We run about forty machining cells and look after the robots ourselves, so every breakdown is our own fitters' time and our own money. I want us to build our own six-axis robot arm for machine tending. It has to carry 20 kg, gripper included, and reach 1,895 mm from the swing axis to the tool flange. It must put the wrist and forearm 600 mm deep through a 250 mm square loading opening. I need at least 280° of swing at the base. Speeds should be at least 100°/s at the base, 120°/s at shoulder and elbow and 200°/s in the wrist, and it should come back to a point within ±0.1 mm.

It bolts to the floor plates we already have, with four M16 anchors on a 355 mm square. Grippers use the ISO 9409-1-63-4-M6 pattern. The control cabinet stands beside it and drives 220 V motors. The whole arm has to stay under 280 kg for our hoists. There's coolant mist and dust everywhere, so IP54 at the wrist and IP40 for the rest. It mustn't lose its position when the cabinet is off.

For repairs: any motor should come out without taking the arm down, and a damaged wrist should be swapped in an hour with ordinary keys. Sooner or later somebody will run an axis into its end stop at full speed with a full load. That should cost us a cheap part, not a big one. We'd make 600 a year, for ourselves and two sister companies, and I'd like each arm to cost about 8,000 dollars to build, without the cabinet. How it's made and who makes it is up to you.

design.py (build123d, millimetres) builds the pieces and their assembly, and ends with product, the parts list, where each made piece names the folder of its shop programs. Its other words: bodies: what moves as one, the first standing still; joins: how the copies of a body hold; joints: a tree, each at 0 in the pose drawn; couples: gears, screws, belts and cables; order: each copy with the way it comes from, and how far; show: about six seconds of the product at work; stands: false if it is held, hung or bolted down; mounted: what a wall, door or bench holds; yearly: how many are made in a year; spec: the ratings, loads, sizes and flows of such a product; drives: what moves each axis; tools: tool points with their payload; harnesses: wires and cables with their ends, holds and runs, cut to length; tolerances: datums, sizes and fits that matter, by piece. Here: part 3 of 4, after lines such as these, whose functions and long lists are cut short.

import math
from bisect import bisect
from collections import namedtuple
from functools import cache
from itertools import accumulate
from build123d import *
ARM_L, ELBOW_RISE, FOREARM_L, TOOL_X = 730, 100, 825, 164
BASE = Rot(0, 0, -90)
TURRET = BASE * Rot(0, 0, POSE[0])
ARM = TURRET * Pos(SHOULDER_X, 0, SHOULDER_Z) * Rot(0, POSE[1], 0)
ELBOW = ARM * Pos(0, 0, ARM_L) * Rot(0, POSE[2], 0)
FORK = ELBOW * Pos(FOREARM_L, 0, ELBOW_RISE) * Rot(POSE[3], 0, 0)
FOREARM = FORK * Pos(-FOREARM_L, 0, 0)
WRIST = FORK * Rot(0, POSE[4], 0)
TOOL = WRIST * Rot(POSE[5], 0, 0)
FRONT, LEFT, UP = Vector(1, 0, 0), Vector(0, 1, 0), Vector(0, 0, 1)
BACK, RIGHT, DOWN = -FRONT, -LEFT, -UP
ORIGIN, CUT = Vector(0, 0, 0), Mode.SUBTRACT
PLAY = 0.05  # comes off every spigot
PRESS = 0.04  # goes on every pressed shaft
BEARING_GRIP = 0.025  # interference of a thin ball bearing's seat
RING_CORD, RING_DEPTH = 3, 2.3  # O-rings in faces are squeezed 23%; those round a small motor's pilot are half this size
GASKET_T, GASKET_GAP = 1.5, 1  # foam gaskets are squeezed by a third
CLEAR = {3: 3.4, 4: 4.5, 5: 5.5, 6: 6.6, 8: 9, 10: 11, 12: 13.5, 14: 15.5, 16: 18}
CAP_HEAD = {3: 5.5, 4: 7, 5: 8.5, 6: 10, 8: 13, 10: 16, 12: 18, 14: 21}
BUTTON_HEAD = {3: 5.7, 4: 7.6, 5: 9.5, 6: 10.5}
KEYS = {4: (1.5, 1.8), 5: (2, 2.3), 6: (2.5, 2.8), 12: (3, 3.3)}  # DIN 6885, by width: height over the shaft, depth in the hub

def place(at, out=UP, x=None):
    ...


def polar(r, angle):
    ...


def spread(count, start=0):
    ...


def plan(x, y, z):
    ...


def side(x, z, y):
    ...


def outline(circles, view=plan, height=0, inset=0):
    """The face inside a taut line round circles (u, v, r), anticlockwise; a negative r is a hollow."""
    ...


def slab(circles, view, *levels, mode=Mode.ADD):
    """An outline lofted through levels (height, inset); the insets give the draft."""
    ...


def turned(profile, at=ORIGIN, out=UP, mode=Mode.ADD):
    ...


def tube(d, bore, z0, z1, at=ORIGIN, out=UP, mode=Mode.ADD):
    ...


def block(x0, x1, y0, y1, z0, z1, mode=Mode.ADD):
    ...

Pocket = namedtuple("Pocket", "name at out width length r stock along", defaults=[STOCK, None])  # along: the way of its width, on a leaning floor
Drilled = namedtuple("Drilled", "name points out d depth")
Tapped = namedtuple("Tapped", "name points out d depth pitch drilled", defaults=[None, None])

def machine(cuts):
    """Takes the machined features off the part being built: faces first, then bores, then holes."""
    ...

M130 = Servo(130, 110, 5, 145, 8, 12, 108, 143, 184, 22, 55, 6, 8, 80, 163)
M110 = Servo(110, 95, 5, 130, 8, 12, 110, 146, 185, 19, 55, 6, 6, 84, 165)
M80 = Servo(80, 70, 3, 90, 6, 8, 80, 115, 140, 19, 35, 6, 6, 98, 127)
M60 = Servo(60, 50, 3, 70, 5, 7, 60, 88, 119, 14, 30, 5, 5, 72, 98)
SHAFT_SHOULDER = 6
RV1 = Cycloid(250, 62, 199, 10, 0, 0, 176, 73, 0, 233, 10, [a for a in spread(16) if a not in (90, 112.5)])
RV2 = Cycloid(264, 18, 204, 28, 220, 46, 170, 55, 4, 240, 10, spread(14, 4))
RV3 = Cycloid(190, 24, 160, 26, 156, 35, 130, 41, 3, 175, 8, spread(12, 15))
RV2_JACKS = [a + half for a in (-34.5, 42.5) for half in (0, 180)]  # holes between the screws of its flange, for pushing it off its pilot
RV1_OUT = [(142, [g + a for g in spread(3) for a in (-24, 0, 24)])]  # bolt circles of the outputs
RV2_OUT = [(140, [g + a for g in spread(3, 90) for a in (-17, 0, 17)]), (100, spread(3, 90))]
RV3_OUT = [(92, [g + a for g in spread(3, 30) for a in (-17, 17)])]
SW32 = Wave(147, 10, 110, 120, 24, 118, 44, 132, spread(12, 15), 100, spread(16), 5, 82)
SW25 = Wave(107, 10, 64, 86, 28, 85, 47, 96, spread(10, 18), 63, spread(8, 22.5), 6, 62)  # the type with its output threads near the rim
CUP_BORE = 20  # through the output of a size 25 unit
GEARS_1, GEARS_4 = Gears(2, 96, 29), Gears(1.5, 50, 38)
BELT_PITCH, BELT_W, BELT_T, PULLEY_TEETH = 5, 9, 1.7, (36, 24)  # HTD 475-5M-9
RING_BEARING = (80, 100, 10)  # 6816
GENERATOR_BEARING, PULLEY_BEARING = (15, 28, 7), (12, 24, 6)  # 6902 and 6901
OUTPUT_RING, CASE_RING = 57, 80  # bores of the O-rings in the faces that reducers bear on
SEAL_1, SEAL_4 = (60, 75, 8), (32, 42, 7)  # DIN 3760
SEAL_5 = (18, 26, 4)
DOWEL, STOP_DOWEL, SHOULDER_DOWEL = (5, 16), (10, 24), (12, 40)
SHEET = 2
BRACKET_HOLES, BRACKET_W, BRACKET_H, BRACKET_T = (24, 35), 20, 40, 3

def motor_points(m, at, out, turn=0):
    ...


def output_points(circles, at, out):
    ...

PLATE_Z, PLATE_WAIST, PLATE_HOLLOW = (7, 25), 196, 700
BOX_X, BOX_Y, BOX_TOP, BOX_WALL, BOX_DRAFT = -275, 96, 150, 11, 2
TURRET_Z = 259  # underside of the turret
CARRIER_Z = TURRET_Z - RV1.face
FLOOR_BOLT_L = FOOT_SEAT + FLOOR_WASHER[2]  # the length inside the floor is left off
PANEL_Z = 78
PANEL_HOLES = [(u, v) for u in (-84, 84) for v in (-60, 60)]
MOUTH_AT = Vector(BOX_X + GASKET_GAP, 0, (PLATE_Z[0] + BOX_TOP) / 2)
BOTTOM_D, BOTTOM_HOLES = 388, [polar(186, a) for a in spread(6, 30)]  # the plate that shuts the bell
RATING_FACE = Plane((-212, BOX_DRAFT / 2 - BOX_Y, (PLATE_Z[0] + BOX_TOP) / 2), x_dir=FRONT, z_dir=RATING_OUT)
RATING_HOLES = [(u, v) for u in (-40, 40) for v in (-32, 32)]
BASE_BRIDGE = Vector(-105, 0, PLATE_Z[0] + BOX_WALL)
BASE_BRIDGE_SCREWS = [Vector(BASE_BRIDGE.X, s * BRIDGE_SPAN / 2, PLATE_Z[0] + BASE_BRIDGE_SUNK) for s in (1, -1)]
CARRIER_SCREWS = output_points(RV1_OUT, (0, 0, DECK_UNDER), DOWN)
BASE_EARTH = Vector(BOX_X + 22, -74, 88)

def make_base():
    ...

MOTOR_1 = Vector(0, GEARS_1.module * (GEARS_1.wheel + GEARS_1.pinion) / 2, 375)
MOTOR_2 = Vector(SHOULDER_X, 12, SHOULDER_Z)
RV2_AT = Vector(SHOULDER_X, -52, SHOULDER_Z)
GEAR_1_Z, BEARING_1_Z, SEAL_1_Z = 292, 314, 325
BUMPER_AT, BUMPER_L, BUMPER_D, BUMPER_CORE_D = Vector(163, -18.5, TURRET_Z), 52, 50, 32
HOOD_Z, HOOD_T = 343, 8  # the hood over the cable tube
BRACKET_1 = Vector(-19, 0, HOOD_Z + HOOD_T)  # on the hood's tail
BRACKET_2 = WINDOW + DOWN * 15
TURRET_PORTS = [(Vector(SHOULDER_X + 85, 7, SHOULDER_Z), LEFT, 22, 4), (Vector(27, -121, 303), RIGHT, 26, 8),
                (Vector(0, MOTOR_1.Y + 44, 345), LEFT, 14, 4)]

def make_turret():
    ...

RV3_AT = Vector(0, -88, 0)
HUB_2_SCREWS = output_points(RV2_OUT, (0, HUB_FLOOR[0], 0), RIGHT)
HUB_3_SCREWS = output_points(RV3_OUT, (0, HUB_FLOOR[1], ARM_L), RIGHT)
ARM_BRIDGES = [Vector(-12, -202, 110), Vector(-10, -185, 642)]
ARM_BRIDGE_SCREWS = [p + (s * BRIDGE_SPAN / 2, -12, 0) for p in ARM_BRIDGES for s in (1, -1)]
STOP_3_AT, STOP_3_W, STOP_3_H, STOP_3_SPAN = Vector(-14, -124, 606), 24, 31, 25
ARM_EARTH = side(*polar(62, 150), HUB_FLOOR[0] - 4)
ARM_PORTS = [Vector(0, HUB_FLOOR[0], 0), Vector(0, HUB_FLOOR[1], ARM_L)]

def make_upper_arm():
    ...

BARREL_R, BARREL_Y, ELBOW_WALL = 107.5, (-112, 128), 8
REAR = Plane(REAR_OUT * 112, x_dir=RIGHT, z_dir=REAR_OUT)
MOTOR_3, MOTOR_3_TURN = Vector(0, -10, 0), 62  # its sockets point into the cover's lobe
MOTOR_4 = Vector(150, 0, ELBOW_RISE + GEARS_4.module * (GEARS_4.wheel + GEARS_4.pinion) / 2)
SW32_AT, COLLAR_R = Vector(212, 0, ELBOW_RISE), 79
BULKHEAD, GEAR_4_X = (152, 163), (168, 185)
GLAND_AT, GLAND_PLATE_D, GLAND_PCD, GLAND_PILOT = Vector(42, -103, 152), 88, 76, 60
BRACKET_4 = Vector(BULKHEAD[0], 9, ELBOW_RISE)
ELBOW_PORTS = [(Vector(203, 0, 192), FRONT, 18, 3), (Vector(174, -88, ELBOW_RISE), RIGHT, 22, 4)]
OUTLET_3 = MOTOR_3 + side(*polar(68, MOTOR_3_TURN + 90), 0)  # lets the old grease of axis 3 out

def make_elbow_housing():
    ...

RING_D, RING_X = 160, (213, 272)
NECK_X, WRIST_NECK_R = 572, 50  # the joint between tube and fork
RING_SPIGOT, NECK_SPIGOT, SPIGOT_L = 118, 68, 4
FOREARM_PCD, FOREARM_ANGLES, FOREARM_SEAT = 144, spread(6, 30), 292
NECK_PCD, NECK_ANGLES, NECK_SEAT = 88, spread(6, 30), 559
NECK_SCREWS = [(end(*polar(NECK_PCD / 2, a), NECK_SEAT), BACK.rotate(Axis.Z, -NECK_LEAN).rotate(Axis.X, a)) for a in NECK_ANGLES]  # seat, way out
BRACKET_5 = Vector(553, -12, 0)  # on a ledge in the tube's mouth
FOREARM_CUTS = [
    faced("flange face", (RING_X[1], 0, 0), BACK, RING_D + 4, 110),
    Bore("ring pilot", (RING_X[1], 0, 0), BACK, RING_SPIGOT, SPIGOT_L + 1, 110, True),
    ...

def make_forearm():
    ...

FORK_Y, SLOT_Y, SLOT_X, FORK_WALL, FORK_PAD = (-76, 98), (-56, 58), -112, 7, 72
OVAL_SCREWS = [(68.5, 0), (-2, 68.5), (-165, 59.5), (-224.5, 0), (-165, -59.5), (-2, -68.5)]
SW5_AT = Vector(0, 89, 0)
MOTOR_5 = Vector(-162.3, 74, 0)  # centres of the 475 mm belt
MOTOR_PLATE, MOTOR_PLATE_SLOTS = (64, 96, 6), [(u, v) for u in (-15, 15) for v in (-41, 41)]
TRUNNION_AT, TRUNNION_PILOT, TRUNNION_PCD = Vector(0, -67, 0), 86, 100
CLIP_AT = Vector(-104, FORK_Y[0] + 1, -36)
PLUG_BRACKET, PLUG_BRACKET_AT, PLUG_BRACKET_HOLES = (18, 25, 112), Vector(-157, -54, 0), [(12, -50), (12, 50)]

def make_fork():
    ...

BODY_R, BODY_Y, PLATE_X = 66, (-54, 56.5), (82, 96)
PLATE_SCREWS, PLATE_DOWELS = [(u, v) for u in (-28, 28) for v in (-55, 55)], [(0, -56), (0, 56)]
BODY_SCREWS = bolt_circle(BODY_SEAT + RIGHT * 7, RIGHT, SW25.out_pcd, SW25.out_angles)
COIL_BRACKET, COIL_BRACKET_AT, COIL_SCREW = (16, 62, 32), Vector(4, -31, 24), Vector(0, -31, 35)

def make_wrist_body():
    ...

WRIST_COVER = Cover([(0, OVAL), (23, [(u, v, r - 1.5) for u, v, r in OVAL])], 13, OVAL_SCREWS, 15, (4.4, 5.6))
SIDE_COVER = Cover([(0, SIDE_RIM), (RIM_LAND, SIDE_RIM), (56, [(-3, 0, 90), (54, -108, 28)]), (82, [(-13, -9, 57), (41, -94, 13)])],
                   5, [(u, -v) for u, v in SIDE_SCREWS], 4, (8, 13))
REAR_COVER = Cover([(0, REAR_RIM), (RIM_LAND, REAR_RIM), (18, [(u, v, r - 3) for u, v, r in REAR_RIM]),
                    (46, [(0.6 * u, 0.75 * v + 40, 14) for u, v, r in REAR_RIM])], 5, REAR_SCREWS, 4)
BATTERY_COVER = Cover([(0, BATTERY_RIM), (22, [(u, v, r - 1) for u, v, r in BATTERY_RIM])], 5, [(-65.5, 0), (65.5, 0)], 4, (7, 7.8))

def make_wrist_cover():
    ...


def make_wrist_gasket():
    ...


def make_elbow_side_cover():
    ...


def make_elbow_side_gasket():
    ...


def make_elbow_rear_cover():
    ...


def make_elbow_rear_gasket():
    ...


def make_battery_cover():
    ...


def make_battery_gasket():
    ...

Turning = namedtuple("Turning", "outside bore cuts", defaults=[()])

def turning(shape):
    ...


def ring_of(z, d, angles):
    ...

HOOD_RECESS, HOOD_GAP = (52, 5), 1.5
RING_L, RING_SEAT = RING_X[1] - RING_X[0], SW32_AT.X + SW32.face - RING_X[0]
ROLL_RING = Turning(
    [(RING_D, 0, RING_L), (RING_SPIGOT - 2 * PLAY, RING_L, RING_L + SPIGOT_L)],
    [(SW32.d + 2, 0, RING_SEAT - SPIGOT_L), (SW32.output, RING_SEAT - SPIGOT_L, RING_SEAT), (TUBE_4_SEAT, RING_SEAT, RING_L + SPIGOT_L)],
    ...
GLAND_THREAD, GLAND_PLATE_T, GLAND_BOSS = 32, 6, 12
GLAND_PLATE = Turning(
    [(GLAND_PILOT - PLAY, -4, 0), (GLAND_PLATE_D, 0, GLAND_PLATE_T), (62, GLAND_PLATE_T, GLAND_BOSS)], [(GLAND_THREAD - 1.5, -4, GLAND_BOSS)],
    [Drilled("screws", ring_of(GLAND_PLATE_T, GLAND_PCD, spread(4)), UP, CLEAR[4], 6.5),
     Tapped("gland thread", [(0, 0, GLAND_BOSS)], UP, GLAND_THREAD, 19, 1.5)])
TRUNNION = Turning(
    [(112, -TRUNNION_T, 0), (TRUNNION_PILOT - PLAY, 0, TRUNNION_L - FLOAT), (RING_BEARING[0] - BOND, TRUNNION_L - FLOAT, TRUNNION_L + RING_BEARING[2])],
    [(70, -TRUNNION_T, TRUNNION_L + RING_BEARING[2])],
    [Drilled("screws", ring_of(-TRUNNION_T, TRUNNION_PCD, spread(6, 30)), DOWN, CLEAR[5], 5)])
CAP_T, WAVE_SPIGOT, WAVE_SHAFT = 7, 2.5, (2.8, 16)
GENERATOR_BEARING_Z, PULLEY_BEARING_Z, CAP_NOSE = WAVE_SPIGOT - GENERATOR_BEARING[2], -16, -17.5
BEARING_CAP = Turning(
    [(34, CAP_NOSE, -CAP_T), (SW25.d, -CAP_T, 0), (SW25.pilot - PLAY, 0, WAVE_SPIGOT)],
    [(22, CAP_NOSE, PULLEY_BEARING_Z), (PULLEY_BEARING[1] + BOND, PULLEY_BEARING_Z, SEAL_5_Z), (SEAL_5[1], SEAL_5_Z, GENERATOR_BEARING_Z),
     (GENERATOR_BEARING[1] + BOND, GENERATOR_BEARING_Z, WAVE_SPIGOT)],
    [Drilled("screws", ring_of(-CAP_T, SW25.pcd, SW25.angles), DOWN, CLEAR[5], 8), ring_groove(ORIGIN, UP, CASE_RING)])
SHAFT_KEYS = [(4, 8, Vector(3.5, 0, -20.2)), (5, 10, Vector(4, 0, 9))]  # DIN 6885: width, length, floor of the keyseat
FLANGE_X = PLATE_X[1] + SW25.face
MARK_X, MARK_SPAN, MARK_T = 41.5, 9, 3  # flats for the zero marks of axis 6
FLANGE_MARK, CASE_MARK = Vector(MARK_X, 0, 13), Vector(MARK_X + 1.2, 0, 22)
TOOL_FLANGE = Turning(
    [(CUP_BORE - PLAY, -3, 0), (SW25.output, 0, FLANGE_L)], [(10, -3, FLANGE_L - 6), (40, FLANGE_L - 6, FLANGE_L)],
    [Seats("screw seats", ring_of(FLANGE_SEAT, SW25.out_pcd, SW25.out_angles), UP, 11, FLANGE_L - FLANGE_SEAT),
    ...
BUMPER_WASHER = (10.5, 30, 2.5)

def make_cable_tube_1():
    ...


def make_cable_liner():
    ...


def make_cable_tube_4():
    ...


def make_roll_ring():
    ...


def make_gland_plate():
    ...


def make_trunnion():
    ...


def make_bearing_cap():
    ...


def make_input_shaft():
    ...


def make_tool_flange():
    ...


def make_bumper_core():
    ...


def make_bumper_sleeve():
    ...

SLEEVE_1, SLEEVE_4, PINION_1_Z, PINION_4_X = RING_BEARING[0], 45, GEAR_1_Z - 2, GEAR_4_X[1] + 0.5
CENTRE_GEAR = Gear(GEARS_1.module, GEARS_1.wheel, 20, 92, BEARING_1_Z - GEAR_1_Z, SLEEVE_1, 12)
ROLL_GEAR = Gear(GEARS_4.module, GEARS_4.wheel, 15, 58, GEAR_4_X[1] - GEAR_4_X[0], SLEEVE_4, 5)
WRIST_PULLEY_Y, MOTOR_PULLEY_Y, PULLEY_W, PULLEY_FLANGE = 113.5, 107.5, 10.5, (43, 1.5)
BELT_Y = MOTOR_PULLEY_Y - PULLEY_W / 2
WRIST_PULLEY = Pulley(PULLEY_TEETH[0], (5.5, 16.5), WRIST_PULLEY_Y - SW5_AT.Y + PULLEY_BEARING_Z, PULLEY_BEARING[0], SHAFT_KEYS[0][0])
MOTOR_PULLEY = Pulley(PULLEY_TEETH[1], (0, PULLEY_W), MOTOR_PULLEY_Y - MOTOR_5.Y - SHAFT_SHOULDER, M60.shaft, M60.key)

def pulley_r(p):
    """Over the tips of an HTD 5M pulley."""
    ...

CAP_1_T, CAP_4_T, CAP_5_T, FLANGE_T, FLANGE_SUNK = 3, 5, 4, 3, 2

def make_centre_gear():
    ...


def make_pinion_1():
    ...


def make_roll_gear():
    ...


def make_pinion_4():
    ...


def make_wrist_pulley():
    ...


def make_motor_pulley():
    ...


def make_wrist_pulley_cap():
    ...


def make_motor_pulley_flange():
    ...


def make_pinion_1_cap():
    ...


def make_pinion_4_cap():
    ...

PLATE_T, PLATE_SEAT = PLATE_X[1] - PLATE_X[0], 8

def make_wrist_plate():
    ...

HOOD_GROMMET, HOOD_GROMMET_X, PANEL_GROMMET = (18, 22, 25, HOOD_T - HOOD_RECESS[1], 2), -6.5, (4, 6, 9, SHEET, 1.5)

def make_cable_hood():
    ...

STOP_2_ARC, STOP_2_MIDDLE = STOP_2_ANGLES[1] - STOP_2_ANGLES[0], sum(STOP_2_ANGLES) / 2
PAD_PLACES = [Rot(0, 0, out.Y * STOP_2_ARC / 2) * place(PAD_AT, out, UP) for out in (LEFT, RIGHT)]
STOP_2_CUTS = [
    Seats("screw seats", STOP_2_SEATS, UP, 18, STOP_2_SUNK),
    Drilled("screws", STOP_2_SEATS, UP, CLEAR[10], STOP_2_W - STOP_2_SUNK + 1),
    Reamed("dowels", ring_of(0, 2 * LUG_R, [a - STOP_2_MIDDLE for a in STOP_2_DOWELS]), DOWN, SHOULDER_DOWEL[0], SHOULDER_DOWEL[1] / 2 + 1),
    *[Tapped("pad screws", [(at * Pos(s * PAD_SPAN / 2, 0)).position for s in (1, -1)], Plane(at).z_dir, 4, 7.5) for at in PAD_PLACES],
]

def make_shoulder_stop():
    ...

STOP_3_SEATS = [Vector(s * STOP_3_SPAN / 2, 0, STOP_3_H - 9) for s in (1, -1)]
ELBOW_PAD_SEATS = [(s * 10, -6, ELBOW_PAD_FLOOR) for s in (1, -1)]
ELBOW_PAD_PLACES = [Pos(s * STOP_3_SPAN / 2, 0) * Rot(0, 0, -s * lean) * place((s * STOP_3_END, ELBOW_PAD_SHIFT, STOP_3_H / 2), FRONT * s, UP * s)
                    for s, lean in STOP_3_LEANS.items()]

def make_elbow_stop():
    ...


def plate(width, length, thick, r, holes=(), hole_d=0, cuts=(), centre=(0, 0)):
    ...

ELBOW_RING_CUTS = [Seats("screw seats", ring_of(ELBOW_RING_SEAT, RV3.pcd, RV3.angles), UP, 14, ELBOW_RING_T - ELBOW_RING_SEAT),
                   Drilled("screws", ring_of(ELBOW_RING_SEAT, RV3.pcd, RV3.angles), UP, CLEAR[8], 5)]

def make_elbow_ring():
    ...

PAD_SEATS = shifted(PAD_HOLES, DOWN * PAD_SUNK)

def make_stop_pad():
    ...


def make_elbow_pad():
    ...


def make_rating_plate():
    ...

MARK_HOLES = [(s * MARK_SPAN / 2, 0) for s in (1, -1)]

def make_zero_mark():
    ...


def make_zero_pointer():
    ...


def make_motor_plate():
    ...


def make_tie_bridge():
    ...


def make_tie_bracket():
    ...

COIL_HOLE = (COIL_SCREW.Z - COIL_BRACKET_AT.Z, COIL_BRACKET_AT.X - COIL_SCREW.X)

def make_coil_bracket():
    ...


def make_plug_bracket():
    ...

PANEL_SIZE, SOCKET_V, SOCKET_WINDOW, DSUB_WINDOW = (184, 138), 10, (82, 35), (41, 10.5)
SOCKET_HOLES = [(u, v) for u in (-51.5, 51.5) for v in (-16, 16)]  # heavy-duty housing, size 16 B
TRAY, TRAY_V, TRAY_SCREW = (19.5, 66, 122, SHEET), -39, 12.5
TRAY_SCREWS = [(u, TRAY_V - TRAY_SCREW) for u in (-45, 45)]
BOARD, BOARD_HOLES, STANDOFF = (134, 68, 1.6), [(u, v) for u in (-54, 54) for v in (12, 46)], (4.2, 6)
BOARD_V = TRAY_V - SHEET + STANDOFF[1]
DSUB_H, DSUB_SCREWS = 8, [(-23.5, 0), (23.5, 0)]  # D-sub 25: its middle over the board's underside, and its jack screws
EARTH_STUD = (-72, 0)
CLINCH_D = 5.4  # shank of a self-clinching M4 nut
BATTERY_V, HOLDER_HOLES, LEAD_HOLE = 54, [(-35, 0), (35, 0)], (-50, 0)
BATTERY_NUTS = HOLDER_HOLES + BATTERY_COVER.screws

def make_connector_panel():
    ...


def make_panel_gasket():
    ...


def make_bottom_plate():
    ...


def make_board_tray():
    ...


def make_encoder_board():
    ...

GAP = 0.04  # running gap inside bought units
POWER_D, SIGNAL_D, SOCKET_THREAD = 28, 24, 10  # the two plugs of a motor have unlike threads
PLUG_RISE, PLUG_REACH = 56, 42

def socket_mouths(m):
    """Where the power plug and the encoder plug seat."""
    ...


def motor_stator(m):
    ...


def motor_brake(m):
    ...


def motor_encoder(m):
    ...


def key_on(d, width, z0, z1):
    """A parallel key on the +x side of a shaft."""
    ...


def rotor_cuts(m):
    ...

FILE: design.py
def motor_rotor(m):
    with BuildPart() as rotor:
        add(turning(Turning([(m.shaft + 4, -m.brake - 8, SHAFT_SHOULDER), (m.shaft, SHAFT_SHOULDER, m.shaft_l)], [], rotor_cuts(m))))
        tube(m.size / 2, 0, 8 - m.stator, -m.flange)  # magnets
        tube(0.7 * m.size, 0, -m.stator - 10, -m.stator - 6)  # brake disc
        tube(min(m.size - 8, 80) / 2, 0, -m.brake - 7, -m.brake - 5)  # code disc
        key_on(m.shaft, m.key, 0.4 * m.shaft_l, m.shaft_l - 2)
    return rotor.part


def angled_plug(d):
    r, ring, neck = d / 2, d / 2 + 5, d / 2 + 2.5
    with BuildPart() as plug:
        turned([(r, 0), (ring, 0, 1), (ring, 9), (ring - 1.5, 10), (ring, 11), (ring, 22, 1), (neck, 22), (neck, 42), (14, PLUG_RISE + 15, 12),
                (0, PLUG_RISE + 15), (0, SOCKET_THREAD + 3), (r, SOCKET_THREAD + 3)])
        turned([(0, 0), (12, 0), (12, 24), (14, 24), (14, PLUG_REACH - 5), (10, PLUG_REACH), (0, PLUG_REACH)], (0, 0, PLUG_RISE), FRONT)
    return plug.part


# ---------------------------------------------------------------- bought: reducers
def seal_groove(r):
    """Where a reducer's pilot carries its O-ring."""
    return -5 if r is RV1 else -8


def cycloid_case(r, angles, jacks=()):
    with BuildPart() as case:
        steps = [(r.pilot - PLAY, -r.pilot_l, 0), (r.d, 0, r.flange)] + [(r.nose, r.flange, r.nose_l)] * bool(r.nose)
        holes = [Drilled("screws", ring_of(r.flange, r.pcd, angles), UP, CLEAR[r.screw], r.flange),
                 Drilled("jacking holes", ring_of(r.flange, r.pcd, jacks), UP, r.screw, r.flange)]
        add(turning(Turning(steps, [(r.output, -r.pilot_l, steps[-1][2])], holes)))
        tube(r.output + 14 + GAP, 0, 4 - GAP, 22 + GAP, mode=CUT)  # main bearings
        tube(r.pilot, r.pilot - 5, seal_groove(r) - 2, seal_groove(r) + 2, mode=CUT)
    return case.part


def carrier_cuts(r, circles, screw):
    return [Tapped("output", output_points(circles, (0, 0, r.face), UP), UP, screw, 24)]


def cycloid_carrier(r, circles, screw, bore):
    with BuildPart() as carrier:
        steps = [(r.output - PLAY, 1 - r.pilot_l, 4), (r.output + 14, 4, 22), (r.output - PLAY, 22, r.face)]
        add(turning(Turning(steps, bore, carrier_cuts(r, circles, screw))))
    return carrier.part


def hollow_input():
    """The centre shaft of reducer 1."""
    shoulder, top = TURRET_Z - GEAR_1_Z, TURRET_Z - BEARING_1_Z - RING_BEARING[2]
    with BuildPart() as shaft:
        add(turning(Turning([(SLEEVE_1 + BEARING_GRIP, top, shoulder), (90, shoulder, 0), (96, 0, 20)], [(64, top, 20)])))
        key_on(SLEEVE_1, CENTRE_GEAR.key, shoulder - 19, shoulder - 1)
    return shaft.part


def input_gear(m, motor_face, d, tip):
    """The input gear of a solid reducer, bored for its motor's shaft."""
    foot, floor = motor_face + SHAFT_SHOULDER, motor_face + m.shaft_l + 1
    with BuildPart() as gear:
        add(turning(Turning([(d, foot, tip)], [(m.shaft, foot, floor), (CLEAR[m.end_screw], floor, tip)])))
        block(0, m.shaft / 2 + KEYS[m.key][1], -m.key / 2, m.key / 2, foot, floor, CUT)
    return gear.part


INPUT_2, INPUT_3 = (36, 44), (32, 30)  # across, and z of the tip
SW32_PILOT_L, INPUT_BEARING = 17, (58, 31, 38)
CASE_MARK_CUTS = [Pocket("flat", CASE_MARK + UP * 4, FRONT, 20, 31, 1, 1),
                  Tapped("pointer screws", [CASE_MARK + LEFT * s * MARK_SPAN / 2 for s in (1, -1)], FRONT, 3, 6, None, 6.5)]


def wave_mouth(w):
    """Where the teeth of the cup begin."""
    return 2 - SW32_PILOT_L if w is SW32 else WAVE_SPIGOT + 0.5


def circular_spline(w):
    steps = [(w.d, 0, w.flange), (w.body - PLAY, w.flange, w.body_l)]
    holes = [Drilled("screws", ring_of(w.flange, w.pcd, w.angles), UP, CLEAR[5], w.flange)]
    with BuildPart() as case:
        if w is SW32:
            add(turning(Turning([(w.pilot - PLAY, -SW32_PILOT_L, 0), *steps], [(w.cup + GAP, -SW32_PILOT_L, w.body_l)], holes)))
            tube(w.pilot, w.pilot - 5, seal_groove(w) - 2, seal_groove(w) + 2, mode=CUT)
        else:
            add(turning(Turning(steps, [(w.pilot, 0, wave_mouth(w)), (w.cup + GAP, wave_mouth(w), w.body_l)], holes + CASE_MARK_CUTS)))
        tube(w.cup + 6 + GAP, 0, w.body_l - 11 - GAP, w.body_l - 3 + GAP, mode=CUT)  # crossed roller bearing
    return case.part


def flexspline_cuts(w):
    return [Tapped("output", ring_of(w.face, w.out_pcd, w.out_angles), UP, w.out_screw, 15, None, 16)]


def flexspline(w, bore):
    steps = [(w.cup, wave_mouth(w), w.body_l - 11), (w.cup + 6, w.body_l - 11, w.body_l - 3), (w.cup, w.body_l - 3, w.body_l + 0.5),
             (w.output - PLAY, w.body_l + 0.5, w.face)]
    with BuildPart() as cup:
        add(turning(Turning(steps, [(w.cup - 3, wave_mouth(w), w.body_l), (bore, w.body_l, w.face)], flexspline_cuts(w))))
        if w is SW32:
            tube(INPUT_BEARING[0] + GAP, 0, INPUT_BEARING[1] - GAP, INPUT_BEARING[2] + GAP, mode=CUT)
    return cup.part


WAVE_WEB = WAVE_SHAFT[1] + 3


def wave_generator_25():
    mouth = wave_mouth(SW25)
    with BuildPart() as cam:
        add(turning(Turning([(SW25.cup - 3 - GAP, mouth, 14), (26, 14, WAVE_WEB)], [(M60.shaft, mouth, WAVE_SHAFT[1]), (CLEAR[5], WAVE_SHAFT[1], WAVE_WEB)])))
        block(0, M60.shaft / 2 + KEYS[M60.key][1], -M60.key / 2, M60.key / 2, mouth, WAVE_SHAFT[1], CUT)
    return cam.part


def wave_generator_32():
    tail, shoulder = (x - SW32_AT.X for x in GEAR_4_X)
    steps = [(SLEEVE_4 + PRESS, tail, shoulder), (54, shoulder, wave_mouth(SW32)), (SW32.cup - 3 - GAP, wave_mouth(SW32), 0),
             (54, 0, SW32.body_l - GAP), (SLEEVE_4, SW32.body_l - GAP, INPUT_BEARING[1]), INPUT_BEARING, (SLEEVE_4, INPUT_BEARING[2], 42)]
    with BuildPart() as cam:
        add(turning(Turning(steps, [(36, tail, 42)])))
        key_on(SLEEVE_4, ROLL_GEAR.key, tail + 2, shoulder - 1)
    return cam.part


# ---------------------------------------------------------------- bought: small parts
def inner_ring(size):
    bore, outer, width = size
    return turning(Turning([(bore + 0.3 * (outer - bore), 0, 1), ((bore + outer) / 2, 1, width - 1), (bore + 0.3 * (outer - bore), width - 1, width)],
                           [(bore, 0, width)]))


def outer_ring(size):
    bore, outer, width = size
    lip, race = outer / 2 - (outer - bore) / 10, (bore + outer) / 4 + GAP / 2
    with BuildPart() as ring:
        turned([(lip, 0), (outer / 2, 0, 0.3), (outer / 2, width, 0.3), (lip, width), (lip, width - 0.4), (race - 0.7, width - 0.4),
                (race - 0.7, width - 1 + GAP), (race, width - 1 + GAP), (race, 1 - GAP), (race - 0.7, 1 - GAP), (race - 0.7, 0.4), (lip, 0.4)])
    return ring.part


def lip_seal(size):
    r, outer, width = size[0] / 2, size[1] / 2, size[2]
    with BuildPart() as seal:
        turned([(outer, 0), (outer, width), (r + 1, width), (r - 0.2, 2), (r + 1, 1), (r + 2.2, 1), (r + 2.2, width - 2), (outer - 1.5, width - 2), (outer - 1.5, 0)])
    return seal.part


def o_ring(bore, cord=RING_CORD):
    with BuildPart() as ring:
        Torus((bore + cord) / 2, cord / 2)
    return ring.part


def belt():
    wheels = [(0, 0, pulley_r(WRIST_PULLEY) + 0.03), (MOTOR_5.X, 0, pulley_r(MOTOR_PULLEY) + 0.03)]
    with BuildPart() as band:  # its teeth are left off
        extrude(outline(wheels, inset=-BELT_T), BELT_W, UP)
        extrude(outline(wheels), BELT_W, UP, mode=CUT)
    return band.part


def parallel_key(width, length):
    with BuildPart() as key:
        with BuildSketch():
            SlotOverall(length, width, rotation=90)
        extrude(amount=width)
    return key.part


def hexagon(across, z0, z1, mode=Mode.ADD):
    points = [(*polar(across / math.sqrt(3), a), z0) for a in spread(6)]
    extrude(Face(Wire.make_polygon(points)), z1 - z0, UP, mode=mode)


@cache
def screw(name):
    """An ISO 4762 cap screw or ISO 7380 button head, by its name."""
    standard, size = name.split()
    d, length = map(int, size[1:].split("x"))
    shank = [(0, -length), (d / 2 - 0.5, -length), (d / 2, 0.5 - length), (d / 2, 0)]
    with BuildPart() as part:
        if standard == "ISO4762":
            r = CAP_HEAD[d] / 2
            turned([*shank, (r, 0), (r, 0.9 * d), (r - 0.1 * d, d), (0, d)])
            hexagon(round(0.8 * d), 0.45 * d, d, CUT)
        else:
            r = BUTTON_HEAD[d] / 2
            turned([*shank, (r, 0), (r, 0.1 * d), (0.8 * r, 0.36 * d), (0.45 * r, 0.55 * d), (0, 0.55 * d)])
            hexagon(0.62 * d, 0.15 * d, d, CUT)
    return part.part


def floor_bolt():
    with BuildPart() as part:
        tube(16, 0, -FLOOR_BOLT_L, 0)
        hexagon(24, 0, 10)
    return part.part


def washer(bore, d, thick):
    with BuildPart() as part:
        tube(d, bore, 0, thick)
    return part.part


NUT_T, LUG_T = 3.2, 0.8  # an M4 nut, and the ring terminal under it
CONTACT_M4, CONTACT_M5 = (4.1, 8.2, 0.9), (5.1, 10.2, 1)  # toothed conical spring washers, NF E 25-511, pressed flat
PLUG_RING = (10.2, 14, 1)  # DIN 7603 A


def nut_m4():
    with BuildPart() as nut:
        hexagon(7, 0, NUT_T)
        Hole(2)
    return nut.part


def clinch_nut():
    with BuildPart() as nut:
        tube(7.9, 4, 0, 2)
        tube(CLINCH_D, 4, -0.9, 0)
    return nut.part


def sealing_cap():
    r = CUP_BORE / 2 + 0.15  # its rubber skin is squeezed into the bore
    with BuildPart() as cap:
        turned([(0, 4), (r, 4), (r, 0.8), (r - 0.5, 0), (r - 1.5, 0), (r - 1.5, 2.8), (0, 2.8)])
    return cap.part


def dowel(d, length):
    return turning(Turning([(d, 0, length)], []))


def grease_plug():
    with BuildPart() as plug:
        add(turning(Turning([(10, -8, 0), (14, 0, 3)], [])))
        hexagon(5, -2, 3, CUT)
    return plug.part


ELBOW_GLAND = (GLAND_THREAD, 26, 36)  # thread, bundle, height


def cable_gland(thread, bore, height):
    r = thread / 2
    with BuildPart() as gland:
        turned([(0, -9), (r, -9), (r, 0), (r + 1, 0), (r + 1, 9), (r + 4, 9), (r + 4, height, 3), (0, height)])
        hexagon(thread + 8, 0, 6)
        tube(bore, 0, -9, height, mode=CUT)
    return gland.part


def grommet(bore, hole, d, wall, lip):
    edge = 0.45 * lip
    with BuildPart() as ring:
        turned([(bore / 2, -lip, edge), (d / 2, -lip, edge), (d / 2, 0), (hole / 2, 0), (hole / 2, wall), (d / 2, wall),
                (d / 2, wall + lip, edge), (bore / 2, wall + lip, edge)])
    return ring.part


CELL, HOLDER, HOLDER_FLOOR = (14.5, 50.5), (57, 17, 15), 2  # IEC size AA, and its holder
CELL_AT = Vector(0, 0, HOLDER_FLOOR + CELL[0] / 2)


def cell():
    with BuildPart() as can:
        tube(CELL[0], 0, -CELL[1] / 2, CELL[1] / 2 - 1.2, CELL_AT, FRONT)
        tube(5, 0, 0, CELL[1] / 2, CELL_AT, FRONT)
    return can.part


def cell_holder():
    with BuildPart() as holder:
        add(plate(2 * HOLDER_HOLES[1][0] + 10, 12, HOLDER_FLOOR, 4, HOLDER_HOLES, CLEAR[4]))
        add(plate(*HOLDER, 1))
        tube(CELL[0], 0, -CELL[1] / 2, CELL[1] / 2, CELL_AT, FRONT, CUT)
        block(-CELL[1] / 2, CELL[1] / 2, -HOLDER[1], HOLDER[1], CELL_AT.Z, HOLDER[2], CUT)
    return holder.part


CLIP_BORE, CLIP_EYE = 7, Vector(12, 0, 9)


def cable_clip():
    with BuildPart() as clip:
        block(-5, CLIP_EYE.X, -5, 5, 0, 2)
        block(CLIP_EYE.X - 2, CLIP_EYE.X + 2, -5, 5, 0, CLIP_EYE.Z)
        tube(CLIP_BORE + 3, 0, -5, 5, CLIP_EYE, LEFT)
        tube(CLIP_BORE, 0, -5, 5, CLIP_EYE, LEFT, CUT)
        tube(CLEAR[4], 0, 0, 2, mode=CUT)
    return clip.part


SOCKET_FLANGE, SOCKET_TAIL = 4, 12


def power_socket():
    with BuildPart() as housing:
        add(plate(113, 43, SOCKET_FLANGE, 4, SOCKET_HOLES, CLEAR[4]))
        add(plate(93, 43, 29, 5))
        block(-43, 43, -18, 18, 20, 29, CUT)
        block(-39, 39, -16.5, 16.5, -SOCKET_TAIL, 26)
        for u in (-30, 30):  # pins for the hood's levers
            tube(6, 0, -26, 26, (u, 0, 14), LEFT)
    return housing.part


DSUB_CUTS = [Tapped("jack screws", [(u, v, 0) for u, v in DSUB_SCREWS], UP, 3, 6)]


def signal_socket():
    """Its flange's gasket lies on z = 0, and its shell stands out along +z."""
    with BuildPart() as housing:
        block(-26.5, 26.5, BOARD[2] - DSUB_H, DSUB_H - BOARD[2], -13, 0)
        shell = [(16.5, -2, 2.6), (17.3, 2, 2.6), (-17.3, 2, 2.6), (-16.5, -2, 2.6)]
        slab(shell, plan, (0, 0), (6, 0))
        slab(shell, plan, (0, 0.5), (6, 0.5), mode=CUT)
        machine(DSUB_CUTS)
    return housing.part


def jack_screw():
    with BuildPart() as part:
        tube(3, 0, -6, 0)
        hexagon(4.75, 0, 4.8)
        tube(2.8, 0, 1, 4.8, mode=CUT)
    return part.part


# ---------------------------------------------------------------- where the units sit
MOTORS = {
    1: (M130, TURRET * place(MOTOR_1, DOWN, BACK)),
    2: (M130, TURRET * place(MOTOR_2, RIGHT, DOWN)),
    3: (M110, ELBOW * place(MOTOR_3, RIGHT, side(*polar(1, MOTOR_3_TURN), 0))),
    4: (M80, ELBOW * place(MOTOR_4, FRONT, RIGHT)),
    5: (M60, FORK * place(MOTOR_5, LEFT, BACK)),
    6: (M60, WRIST * place((PLATE_X[0], 0, 0), FRONT, RIGHT)),
}
MOTOR = {k: at for k, (_, at) in MOTORS.items()}
REDUCER = {
    1: TURRET * place((0, 0, TURRET_Z), DOWN),
    2: TURRET * place(RV2_AT, RIGHT),
    3: ELBOW * place(RV3_AT, RIGHT),
    4: ELBOW * place(SW32_AT, FRONT),
    5: FORK * place(SW5_AT, RIGHT),
    6: WRIST * place((PLATE_X[1], 0, 0), FRONT),
}
# A pinion's gap faces a tooth of its wheel.
ROTOR = {**MOTOR, 1: TURRET * place(MOTOR_1, DOWN, LEFT), 4: ELBOW * place(MOTOR_4, FRONT, DOWN) * Rot(0, 0, 180 / GEARS_4.pinion)}
INPUT_4 = REDUCER[4] * Rot(0, 0, 90)
FLIP = Rot(180, 0, 0)
PINION_1_AT = ROTOR[1] * Pos(0, 0, MOTOR_1.Z - PINION_1_Z)
PINION_4_AT = ROTOR[4] * Pos(0, 0, PINION_4_X - MOTOR_4.X)
WRIST_PULLEY_AT = FORK * place((0, WRIST_PULLEY_Y, 0), RIGHT)
MOTOR_PULLEY_AT = FORK * place((MOTOR_5.X, MOTOR_PULLEY_Y, 0), RIGHT, BACK)
PANEL = BASE * place((BOX_X, 0, PANEL_Z), BACK, RIGHT)
TRAY_AT = BASE * place((BOX_X, 0, PANEL_Z + TRAY_V), FRONT, DOWN)
BOARD_AT = BASE * place((BOX_X, 0, PANEL_Z + BOARD_V), UP, RIGHT)
SOCKET_AT = PANEL * Pos(0, SOCKET_V, SHEET)
DSUB_AT = PANEL * Pos(0, BOARD_V + DSUB_H)
BATTERY = PANEL * Pos(0, BATTERY_V, SHEET)
BATTERY_COVER_AT = BATTERY * Pos(0, 0, GASKET_GAP)
BOTTOM = BASE * place((0, 0, PLATE_Z[0]), DOWN)
HOOD_AT = TURRET * Pos(0, 0, HOOD_Z)
RATING = BASE * RATING_FACE.location
BUMPER = TURRET * place(BUMPER_AT, DOWN)
STOP_2 = REDUCER[2] * Rot(0, 0, STOP_2_MIDDLE)
PADS = [STOP_2 * at for at in PAD_PLACES]
STOP_3 = ARM * place(STOP_3_AT, LEFT)
ELBOW_PADS = [STOP_3 * at for at in ELBOW_PAD_PLACES]
ELBOW_RING_AT = REDUCER[3] * Pos(0, 0, RV3.flange)
GLAND = ELBOW * place(GLAND_AT, RIGHT)
SIDE_GASKET_AT, REAR_GASKET_AT = ELBOW * place((0, BARREL_Y[1], 0), LEFT), ELBOW * REAR.location
SIDE_COVER_AT, REAR_COVER_AT = (at * Pos(0, 0, GASKET_GAP) for at in (SIDE_GASKET_AT, REAR_GASKET_AT))
RING_AT = FOREARM * place((RING_X[0], 0, 0), FRONT)
WRIST_GASKETS = [FORK * place((0, y, 0), out) for y, out in zip(FORK_Y, (RIGHT, LEFT))]
WRIST_COVERS = [at * Pos(0, 0, GASKET_GAP) for at in WRIST_GASKETS]
MOTOR_PLATE_AT = FORK * place(MOTOR_5, LEFT)
TRUNNION_PLACE = FORK * place(TRUNNION_AT, LEFT)
CLIP = FORK * place(CLIP_AT, RIGHT, DOWN)
COIL = WRIST * place(COIL_BRACKET_AT, RIGHT, UP)
PLUG_HOLDER = FORK * place(PLUG_BRACKET_AT, RIGHT)
WRIST_PLATE_AT = WRIST * place((PLATE_X[0], 0, 0), FRONT)
FLANGE = TOOL * place((FLANGE_X, 0, 0), FRONT)
MARK, POINTER = FLANGE * place(FLANGE_MARK, FRONT), REDUCER[6] * place(CASE_MARK, FRONT)
BRIDGES = [BASE * place(BASE_BRIDGE, UP, LEFT), *[ARM * place(p, LEFT) for p in ARM_BRIDGES]]
EARTHS = {"base earth": BASE * place(BASE_EARTH, BACK, LEFT), "arm earth": ARM * place(ARM_EARTH, RIGHT, side(*polar(1, 30), 0))}
BRACKETS = [TURRET * place(BRACKET_1, UP, BACK), TURRET * place(BRACKET_2, RIGHT, DOWN), ELBOW * place(BRACKET_4, BACK, LEFT),
            FOREARM * place(BRACKET_5, FRONT, LEFT)]
PLUG_PIECES = ("Motor plug", "Encoder plug")
PLUG_TURNS = {1: (60, 50), 2: (70, 60), 3: (15, -25)}  # of the power and the encoder plug, from pointing at the flange
PLUGS = [MOTOR[k] * place(mouth, FRONT, UP) * Rot(0, 0, turn) for k, turns in PLUG_TURNS.items() for mouth, turn in zip(socket_mouths(MOTORS[k][0]), turns)]
GREASE_PLUGS = [*[TURRET * place(at, out) for at, out, _, _ in TURRET_PORTS], *[ARM * place(at, RIGHT) for at in ARM_PORTS],
                *[ELBOW * place(at, out) for at, out, _, _ in ELBOW_PORTS], ELBOW * place(OUTLET_3, LEFT)]
DOWELS = [RING_AT * Pos(FOREARM_PCD / 2, 0, RING_L), FOREARM * place((NECK_X, NECK_PCD / 2, 0), FRONT), *[WRIST_PLATE_AT * Pos(u, v) for u, v in PLATE_DOWELS]]


# ---------------------------------------------------------------- screws
def heads(frame, points, out=UP):
    return [frame * place(p, out) for p in points]


def flat(frame, points, z):
    return [frame * Pos(u, v, z) for u, v in points]


def motor_heads(k):
    m, at = MOTORS[k]
    return heads(at, motor_points(m, (0, 0, -m.flange), DOWN), DOWN)


def bracket_heads(k):
    return flat(BRACKETS[k], [(x, 0) for x in BRACKET_HOLES], BRACKET_T)


# What they hold: standard and size, the body that carries them, their places.
# Cap screws are class 12.9 and button heads 10.9; they go in with medium threadlocker, but the earth screws dry, on captive contact washers.
# Those of the ABS covers take only 0.3 N m, and a cyanoacrylate lock that does not craze the plastic.
SCREWS = {
    "rating plate": ("ISO7380 M3x6", "base", flat(RATING, RATING_HOLES, 1)),
    "base bridge": ("ISO7380 M4x12", "base", heads(BASE, BASE_BRIDGE_SCREWS, DOWN)),
    "bottom plate": ("ISO7380 M5x10", "base", flat(BOTTOM, BOTTOM_HOLES, SHEET)),
    "carrier 1": ("ISO4762 M12x45", "base", heads(BASE, CARRIER_SCREWS, DOWN)),
    "panel": ("ISO7380 M5x12", "base", flat(PANEL, PANEL_HOLES, SHEET)),
    "socket": ("ISO7380 M4x8", "base", flat(SOCKET_AT, SOCKET_HOLES, SOCKET_FLANGE)),
    "tray": ("ISO7380 M4x6", "base", flat(PANEL, TRAY_SCREWS, SHEET)),
    "earth": ("ISO7380 M4x16", "base", flat(PANEL, [EARTH_STUD], SHEET)),
    "base earth": ("ISO7380 M5x12", "base", [EARTHS["base earth"] * Pos(0, 0, LUG_T + CONTACT_M5[2])]),
    "cell holder": ("ISO7380 M4x8", "base", flat(BATTERY, HOLDER_HOLES, HOLDER_FLOOR)),
    "battery cover": ("ISO4762 M4x12", "base", flat(BATTERY_COVER_AT, BATTERY_COVER.screws, BATTERY_COVER.seat)),
    "board": ("ISO7380 M3x6", "base", flat(BOARD_AT, BOARD_HOLES, BOARD[2])),
    "case 1": ("ISO4762 M10x80", "turret", heads(TURRET, ring_of(TURRET_Z - RV1.flange, RV1.pcd, RV1.angles), DOWN)),
    "bumper": ("ISO4762 M10x130", "turret", [BUMPER * Pos(0, 0, BUMPER_L + BUMPER_WASHER[2])]),
    "motor 1": ("ISO4762 M8x30", "turret", motor_heads(1)),
    "pinion 1": ("ISO4762 M8x50", "rotor 1", [PINION_1_AT * Pos(0, 0, CAP_1_T)]),
    "bracket 1": ("ISO4762 M5x20", "turret", bracket_heads(0)),
    "bracket 2": ("ISO7380 M5x10", "turret", bracket_heads(1)),
    "case 2": ("ISO4762 M10x35", "turret", heads(REDUCER[2], ring_of(RV2.flange, RV2.pcd, RV2.angles))),
    "motor 2": ("ISO4762 M8x25", "turret", motor_heads(2)),
    "input 2": ("ISO4762 M8x70", "rotor 2", [REDUCER[2] * Pos(0, 0, INPUT_2[1])]),
    "stop 2": ("ISO4762 M10x55", "turret", heads(STOP_2, STOP_2_CUTS[0].points)),
    **{f"stop pad {n}": ("ISO7380 M4x10", "turret", heads(at, PAD_SEATS)) for n, at in enumerate(PADS, 1)},
    "carrier 2": ("ISO4762 M10x40", "upper arm", heads(ARM, HUB_2_SCREWS, RIGHT)),
    "carrier 3": ("ISO4762 M14x35", "upper arm", heads(ARM, HUB_3_SCREWS, RIGHT)),
    "arm bridges": ("ISO4762 M4x16", "upper arm", heads(ARM, ARM_BRIDGE_SCREWS, RIGHT)),
    "arm earth": ("ISO7380 M5x12", "upper arm", [EARTHS["arm earth"] * Pos(0, 0, LUG_T + CONTACT_M5[2])]),
    "stop 3": ("ISO4762 M8x35", "upper arm", heads(STOP_3, STOP_3_SEATS)),
    **{f"elbow pad {n}": ("ISO7380 M3x8", "upper arm", heads(at, ELBOW_PAD_SEATS)) for n, at in enumerate(ELBOW_PADS, 1)},
    "case 3": ("ISO4762 M8x45", "elbow", heads(ELBOW_RING_AT, ELBOW_RING_CUTS[0].points)),
    "motor 3": ("ISO4762 M8x25", "elbow", motor_heads(3)),
    "input 3": ("ISO4762 M6x65", "rotor 3", [REDUCER[3] * Pos(0, 0, INPUT_3[1])]),
    "gland plate": ("ISO7380 M4x12", "elbow", heads(GLAND, GLAND_PLATE.cuts[0].points)),
    "bracket 4": ("ISO7380 M5x10", "elbow", bracket_heads(2)),
    "case 4": ("ISO4762 M5x20", "elbow", heads(REDUCER[4], ring_of(SW32.flange, SW32.pcd, SW32.angles))),
    "motor 4": ("ISO4762 M6x16", "elbow", motor_heads(4)),
    "pinion 4": ("ISO7380 M6x16", "rotor 4", [PINION_4_AT * Pos(0, 0, CAP_4_T)]),
    "side cover": ("ISO4762 M4x12", "elbow", flat(SIDE_COVER_AT, SIDE_COVER.screws, SIDE_COVER.seat)),
    "rear cover": ("ISO4762 M4x12", "elbow", flat(REAR_COVER_AT, REAR_COVER.screws, REAR_COVER.seat)),
    "roll ring": ("ISO4762 M5x30", "forearm", heads(RING_AT, ROLL_RING.cuts[0].points)),
    "forearm": ("ISO4762 M6x30", "forearm", heads(FOREARM, FOREARM_CUTS[-1].points, FRONT)),
    "bracket 5": ("ISO7380 M5x10", "forearm", bracket_heads(3)),

    "fork": ("ISO4762 M6x25", "forearm", [FOREARM * place(at, out) for at, out in NECK_SCREWS]),
    "case 5": ("ISO4762 M5x30", "forearm", heads(REDUCER[5], BEARING_CAP.cuts[0].points, DOWN)),
    "trunnion": ("ISO7380 M5x12", "forearm", heads(TRUNNION_PLACE, TRUNNION.cuts[0].points, DOWN)),
    "motor 5": ("ISO4762 M5x12", "forearm", motor_heads(5)),
    "motor plate": ("ISO4762 M5x16", "forearm", flat(MOTOR_PLATE_AT, MOTOR_PLATE_SLOTS, MOTOR_PLATE[2])),
    "clip": ("ISO7380 M4x10", "forearm", [CLIP * Pos(0, 0, 2)]),
    "plug bracket": ("ISO7380 M4x10", "forearm", flat(PLUG_HOLDER, PLUG_BRACKET_HOLES, SHEET)),
    "right cover": ("ISO4762 M4x25", "forearm", flat(WRIST_COVERS[0], OVAL_SCREWS, WRIST_COVER.seat)),
    "left cover": ("ISO4762 M4x25", "forearm", flat(WRIST_COVERS[1], OVAL_SCREWS, WRIST_COVER.seat)),
    "motor pulley": ("ISO7380 M5x16", "rotor 5", [MOTOR_PULLEY_AT * FLIP * Pos(0, 0, FLANGE_T - FLANGE_SUNK)]),
    "wrist pulley": ("ISO7380 M4x12", "input 5", [WRIST_PULLEY_AT * FLIP * Pos(0, 0, CAP_5_T - FLANGE_SUNK)]),
    "input 5": ("ISO4762 M5x12", "input 5", [REDUCER[5] * Pos(0, 0, WAVE_WEB)]),
    "wrist body": ("ISO7380 M6x20", "wrist", heads(WRIST, BODY_SCREWS, RIGHT)),
    "wrist plate": ("ISO4762 M6x20", "wrist", flat(WRIST_PLATE_AT, PLATE_SCREWS, PLATE_SEAT)),
    "coil bracket": ("ISO4762 M4x12", "wrist", flat(COIL, [COIL_HOLE], SHEET)),
    "motor 6": ("ISO4762 M5x14", "wrist", motor_heads(6)),
    "case 6": ("ISO4762 M5x20", "wrist", heads(REDUCER[6], ring_of(SW25.flange, SW25.pcd, SW25.angles))),
    "pointer": ("ISO4762 M3x8", "wrist", flat(POINTER, MARK_HOLES, MARK_T)),
    "input 6": ("ISO4762 M5x12", "rotor 6", [REDUCER[6] * Pos(0, 0, WAVE_WEB)]),
    "flange": ("ISO4762 M6x25", "flange", heads(FLANGE, TOOL_FLANGE.cuts[0].points)),
    "mark": ("ISO4762 M3x8", "flange", flat(MARK, MARK_HOLES, MARK_T)),
}
SCREW_KINDS = {"ISO4762": "Cap screw", "ISO7380": "Button screw"}


def screws(size):
    return [at * screw(size) for name, _, places in SCREWS.values() if name == size for at in places]


def screw_piece(size):
    standard, thread = size.split()
    return f"{SCREW_KINDS[standard]} {thread}"


def screw_copies(group):
    size, _, places = SCREWS[group]
    earlier = list(SCREWS.values())[:list(SCREWS).index(group)]
    first = 1 + sum(len(others) for name, _, others in earlier if name == size)
    return [f"{screw_piece(size)}-{first + k}" for k in range(len(places))]


def copies(piece, places):
    return [at * piece for at in places]


if __name__ == "__main__":
    ring_bearings = [TURRET * Pos(0, 0, BEARING_1_Z), FORK * place((0, BODY_Y[0], 0), LEFT)]
    generator_bearing, pulley_bearing = (REDUCER[5] * Pos(0, 0, z) for z in (GENERATOR_BEARING_Z, PULLEY_BEARING_Z))
    carrier_1_bore = [(90 + GAP, 1 - RV1.pilot_l, -GAP), (96 + GAP, -GAP, 20 + GAP), (63, 20 + GAP, RV1.face)]
    ahead, behind = Pos(0, 0, RING_DEPTH / 2), Pos(0, 0, -RING_DEPTH / 2)
    output_rings = [REDUCER[k] * Pos(0, 0, unit.face) * ahead for k, unit in ((1, RV1), (2, RV2), (3, RV3), (4, SW32))]
    clinch_nuts = [at * FLIP for at in flat(SOCKET_AT, SOCKET_HOLES, -SHEET) + flat(PANEL, TRAY_SCREWS, -SHEET) + flat(BATTERY, BATTERY_NUTS, -SHEET)]
    assembly = Compound(children=[
        BASE * make_base(),  # Base-1
        TURRET * make_turret(),  # Turret-1
        ARM * make_upper_arm(),  # Upper arm-1
        ELBOW * make_elbow_housing(),  # Elbow housing-1
        FOREARM * make_forearm(),  # Forearm-1
        FORK * make_fork(),  # Fork-1
        WRIST * make_wrist_body(),  # Wrist body-1
        SIDE_COVER_AT * make_elbow_side_cover(),  # Elbow side cover-1
        REAR_COVER_AT * make_elbow_rear_cover(),  # Elbow rear cover-1
        *copies(make_wrist_cover(), WRIST_COVERS),  # Wrist cover
        *copies(make_wrist_gasket(), WRIST_GASKETS),  # Wrist gasket
        PANEL * make_connector_panel(),  # Connector panel-1
        TRAY_AT * make_board_tray(),  # Board tray-1
        BOARD_AT * make_encoder_board(),  # Encoder board-1
        RATING * make_rating_plate(),  # Rating plate-1
        BASE * Pos(0, 0, CARRIER_Z) * make_cable_tube_1(),  # Cable tube 1-1
        TURRET * Pos(0, 0, GEAR_1_Z) * make_centre_gear(),  # Centre gear-1
        PINION_1_AT * FLIP * make_pinion_1(),  # Pinion 1-1
        PINION_1_AT * make_pinion_1_cap(),  # Pinion 1 cap-1
        BUMPER * make_bumper_core(),  # Bumper core-1
        BUMPER * make_bumper_sleeve(),  # Bumper sleeve-1
        STOP_2 * make_shoulder_stop(),  # Shoulder stop-1
        *copies(make_stop_pad(), PADS),  # Stop pad
        STOP_3 * make_elbow_stop(),  # Elbow stop-1
        *copies(make_elbow_pad(), ELBOW_PADS),  # Elbow pad
        ELBOW_RING_AT * make_elbow_ring(),  # Elbow ring-1
        GLAND * make_gland_plate(),  # Gland plate-1
        INPUT_4 * Pos(0, 0, GEAR_4_X[0] - SW32_AT.X) * make_roll_gear(),  # Roll gear-1
        PINION_4_AT * FLIP * make_pinion_4(),  # Pinion 4-1
        PINION_4_AT * make_pinion_4_cap(),  # Pinion 4 cap-1
        RING_AT * make_roll_ring(),  # Roll ring-1
        RING_AT * Pos(0, 0, RING_L + SPIGOT_L) * make_cable_tube_4(),  # Cable tube 4-1
        MOTOR_PLATE_AT * make_motor_plate(),  # Motor plate-1
        MOTOR_PULLEY_AT * make_motor_pulley(),  # Motor pulley-1
        MOTOR_PULLEY_AT * FLIP * make_motor_pulley_flange(),  # Motor pulley flange-1
        WRIST_PULLEY_AT * make_wrist_pulley(),  # Wrist pulley-1
        WRIST_PULLEY_AT * FLIP * make_wrist_pulley_cap(),  # Wrist pulley cap-1
        REDUCER[5] * make_input_shaft(),  # Input shaft-1
        REDUCER[5] * make_bearing_cap(),  # Bearing cap-1
        TRUNNION_PLACE * make_trunnion(),  # Trunnion-1
        WRIST_PLATE_AT * make_wrist_plate(),  # Wrist plate-1
        FLANGE * make_tool_flange(),  # Tool flange-1
        MARK * make_zero_mark(),  # Zero mark-1
        POINTER * make_zero_pointer(),  # Zero pointer-1
        *copies(make_tie_bridge(), BRIDGES),  # Tie bridge
        *copies(make_tie_bracket(), BRACKETS),  # Tie bracket
        COIL * make_coil_bracket(),  # Coil bracket-1
        PLUG_HOLDER * make_plug_bracket(),  # Plug bracket-1
        BASE * Pos(0, 0, CARRIER_Z) * make_cable_liner(),  # Cable liner-1
        HOOD_AT * make_cable_hood(),  # Cable hood-1
        BOTTOM * make_bottom_plate(),  # Bottom plate-1
        BASE * place(MOUTH_AT, BACK) * make_panel_gasket(),  # Panel gasket-1
        BATTERY_COVER_AT * make_battery_cover(),  # Battery cover-1
        BATTERY * make_battery_gasket(),  # Battery gasket-1
        SIDE_GASKET_AT * make_elbow_side_gasket(),  # Elbow side gasket-1
        REAR_GASKET_AT * make_elbow_rear_gasket(),  # Elbow rear gasket-1
        *copies(motor_stator(M130), [MOTOR[1], MOTOR[2]]),  # Motor 130 stator
        *copies(motor_brake(M130), [MOTOR[1], MOTOR[2]]),  # Motor 130 brake
        *copies(motor_encoder(M130), [MOTOR[1], MOTOR[2]]),  # Motor 130 encoder
        *copies(motor_rotor(M130), [ROTOR[1], ROTOR[2]]),  # Motor 130 rotor
        MOTOR[3] * motor_stator(M110),  # Motor 110 stator-1
        MOTOR[3] * motor_brake(M110),  # Motor 110 brake-1
        MOTOR[3] * motor_encoder(M110),  # Motor 110 encoder-1
        ROTOR[3] * motor_rotor(M110),  # Motor 110 rotor-1
        MOTOR[4] * motor_stator(M80),  # Motor 80 stator-1
        MOTOR[4] * motor_brake(M80),  # Motor 80 brake-1
        MOTOR[4] * motor_encoder(M80),  # Motor 80 encoder-1
        ROTOR[4] * motor_rotor(M80),  # Motor 80 rotor-1
        *copies(motor_stator(M60), [MOTOR[5], MOTOR[6]]),  # Motor 60 stator
        *copies(motor_brake(M60), [MOTOR[5], MOTOR[6]]),  # Motor 60 brake
        *copies(motor_encoder(M60), [MOTOR[5], MOTOR[6]]),  # Motor 60 encoder
        *copies(motor_rotor(M60), [ROTOR[5], ROTOR[6]]),  # Motor 60 rotor
        REDUCER[1] * cycloid_case(RV1, [-a for a in RV1.angles]),  # Reducer 1 case-1
        BASE * place((0, 0, TURRET_Z), DOWN) * cycloid_carrier(RV1, RV1_OUT, 12, carrier_1_bore),  # Reducer 1 carrier-1
        REDUCER[1] * hollow_input(),  # Reducer 1 input-1
        REDUCER[2] * cycloid_case(RV2, RV2.angles, RV2_JACKS),  # Reducer 2 case-1
        ARM * place((0, RV2_AT.Y, 0), RIGHT) * cycloid_carrier(RV2, RV2_OUT, 10, [(INPUT_2[0] + 1, 1 - RV2.pilot_l, RV2.face)]),  # Reducer 2 carrier-1
        TURRET * place(RV2_AT, RIGHT, DOWN) * input_gear(M130, RV2_AT.Y - MOTOR_2.Y, *INPUT_2),  # Reducer 2 input-1
        REDUCER[3] * cycloid_case(RV3, RV3.angles),  # Reducer 3 case-1
        ARM * place(RV3_AT + UP * ARM_L, RIGHT) * cycloid_carrier(RV3, RV3_OUT, 14, [(INPUT_3[0] + 1, 1 - RV3.pilot_l, RV3.face)]),  # Reducer 3 carrier-1
        REDUCER[3] * Rot(0, 0, MOTOR_3_TURN) * input_gear(M110, RV3_AT.Y - MOTOR_3.Y, *INPUT_3),  # Reducer 3 input-1
        REDUCER[4] * circular_spline(SW32),  # Circular spline 32-1
        FOREARM * place((SW32_AT.X, 0, 0), FRONT) * flexspline(SW32, SLEEVE_4 + GAP),  # Flexspline 32-1
        INPUT_4 * wave_generator_32(),  # Wave generator 32-1
        *copies(circular_spline(SW25), [REDUCER[5], REDUCER[6]]),  # Circular spline 25
        *copies(flexspline(SW25, CUP_BORE), [WRIST * place(SW5_AT, RIGHT), TOOL * place((PLATE_X[1], 0, 0), FRONT)]),  # Flexspline 25
        *copies(wave_generator_25(), [REDUCER[5], REDUCER[6] * Rot(0, 0, 180)]),  # Wave generator 25
        *copies(inner_ring(RING_BEARING), ring_bearings),  # Bearing 6816 inner
        *copies(outer_ring(RING_BEARING), ring_bearings),  # Bearing 6816 outer
        generator_bearing * inner_ring(GENERATOR_BEARING),  # Bearing 6902 inner-1
        generator_bearing * outer_ring(GENERATOR_BEARING),  # Bearing 6902 outer-1
        pulley_bearing * inner_ring(PULLEY_BEARING),  # Bearing 6901 inner-1
        pulley_bearing * outer_ring(PULLEY_BEARING),  # Bearing 6901 outer-1
        generator_bearing * FLIP * lip_seal(SEAL_5),  # Lip seal 18-1
        TURRET * Pos(0, 0, SEAL_1_Z) * lip_seal(SEAL_1),  # Lip seal 60-1
        ELBOW * place((BULKHEAD[1], 0, ELBOW_RISE), BACK) * lip_seal(SEAL_4),  # Lip seal 32-1
        *copies(o_ring(M130.pilot + 6), [MOTOR[k] * ahead for k in (1, 2)]),  # O-ring 116
        MOTOR[3] * ahead * o_ring(M110.pilot + 6),  # O-ring 101-1
        MOTOR[4] * Pos(0, 0, RING_DEPTH / 4) * o_ring(M80.pilot, RING_CORD / 2),  # O-ring 70-1
        MOTOR[6] * Pos(0, 0, RING_DEPTH / 4) * o_ring(M60.pilot, RING_CORD / 2),  # O-ring 50-1
        *copies(o_ring(OUTPUT_RING), output_rings[1:]),  # O-ring 57
        *copies(o_ring(CASE_RING), [output_rings[0], REDUCER[5] * behind, REDUCER[6] * behind]),  # O-ring 80
        *copies(sealing_cap(), [REDUCER[k] * Pos(0, 0, SW25.face - 8) for k in (5, 6)]),  # Sealing cap
        REDUCER[1] * Pos(0, 0, seal_groove(RV1)) * o_ring(RV1.pilot - 5),  # O-ring 194-1
        REDUCER[2] * Pos(0, 0, seal_groove(RV2)) * o_ring(RV2.pilot - 5),  # O-ring 199-1
        REDUCER[3] * Pos(0, 0, seal_groove(RV3)) * o_ring(RV3.pilot - 5),  # O-ring 155-1
        REDUCER[4] * Pos(0, 0, seal_groove(SW32)) * o_ring(SW32.pilot - 5),  # O-ring 105-1
        FORK * place((0, BELT_Y + BELT_W / 2, 0), RIGHT) * belt(),  # Belt-1
        REDUCER[5] * place(SHAFT_KEYS[0][2], FRONT) * parallel_key(*SHAFT_KEYS[0][:2]),  # Pulley key-1
        REDUCER[5] * place(SHAFT_KEYS[1][2], FRONT) * parallel_key(*SHAFT_KEYS[1][:2]),  # Generator key-1
        *copies(angled_plug(POWER_D), PLUGS[::2]),  # Motor plug
        *copies(angled_plug(SIGNAL_D), PLUGS[1::2]),  # Encoder plug
        SOCKET_AT * power_socket(),  # Power socket-1
        DSUB_AT * signal_socket(),  # Signal socket-1
        *copies(jack_screw(), flat(DSUB_AT, DSUB_SCREWS, SHEET)),  # Jack screw
        GLAND * Pos(0, 0, GLAND_BOSS) * cable_gland(*ELBOW_GLAND),  # Elbow gland-1
        CLIP * cable_clip(),  # Cable clip-1
        HOOD_AT * Pos(HOOD_GROMMET_X, 0, HOOD_RECESS[1]) * grommet(*HOOD_GROMMET),  # Hood grommet-1
        BATTERY * Pos(*LEAD_HOLE, -SHEET) * grommet(*PANEL_GROMMET),  # Panel grommet-1
        BATTERY * cell_holder(),  # Cell holder-1
        BATTERY * cell(),  # Cell-1
        *copies(grease_plug(), [at * Pos(0, 0, PLUG_RING[2]) for at in GREASE_PLUGS]),  # Grease plug
        *copies(washer(*PLUG_RING), GREASE_PLUGS),  # Plug ring
        *copies(dowel(*DOWEL), [at * Pos(0, 0, -DOWEL[1] / 2) for at in DOWELS]),  # Dowel
        STOP_3 * Pos(0, 0, -STOP_DOWEL[1] / 2) * dowel(*STOP_DOWEL),  # Stop dowel-1
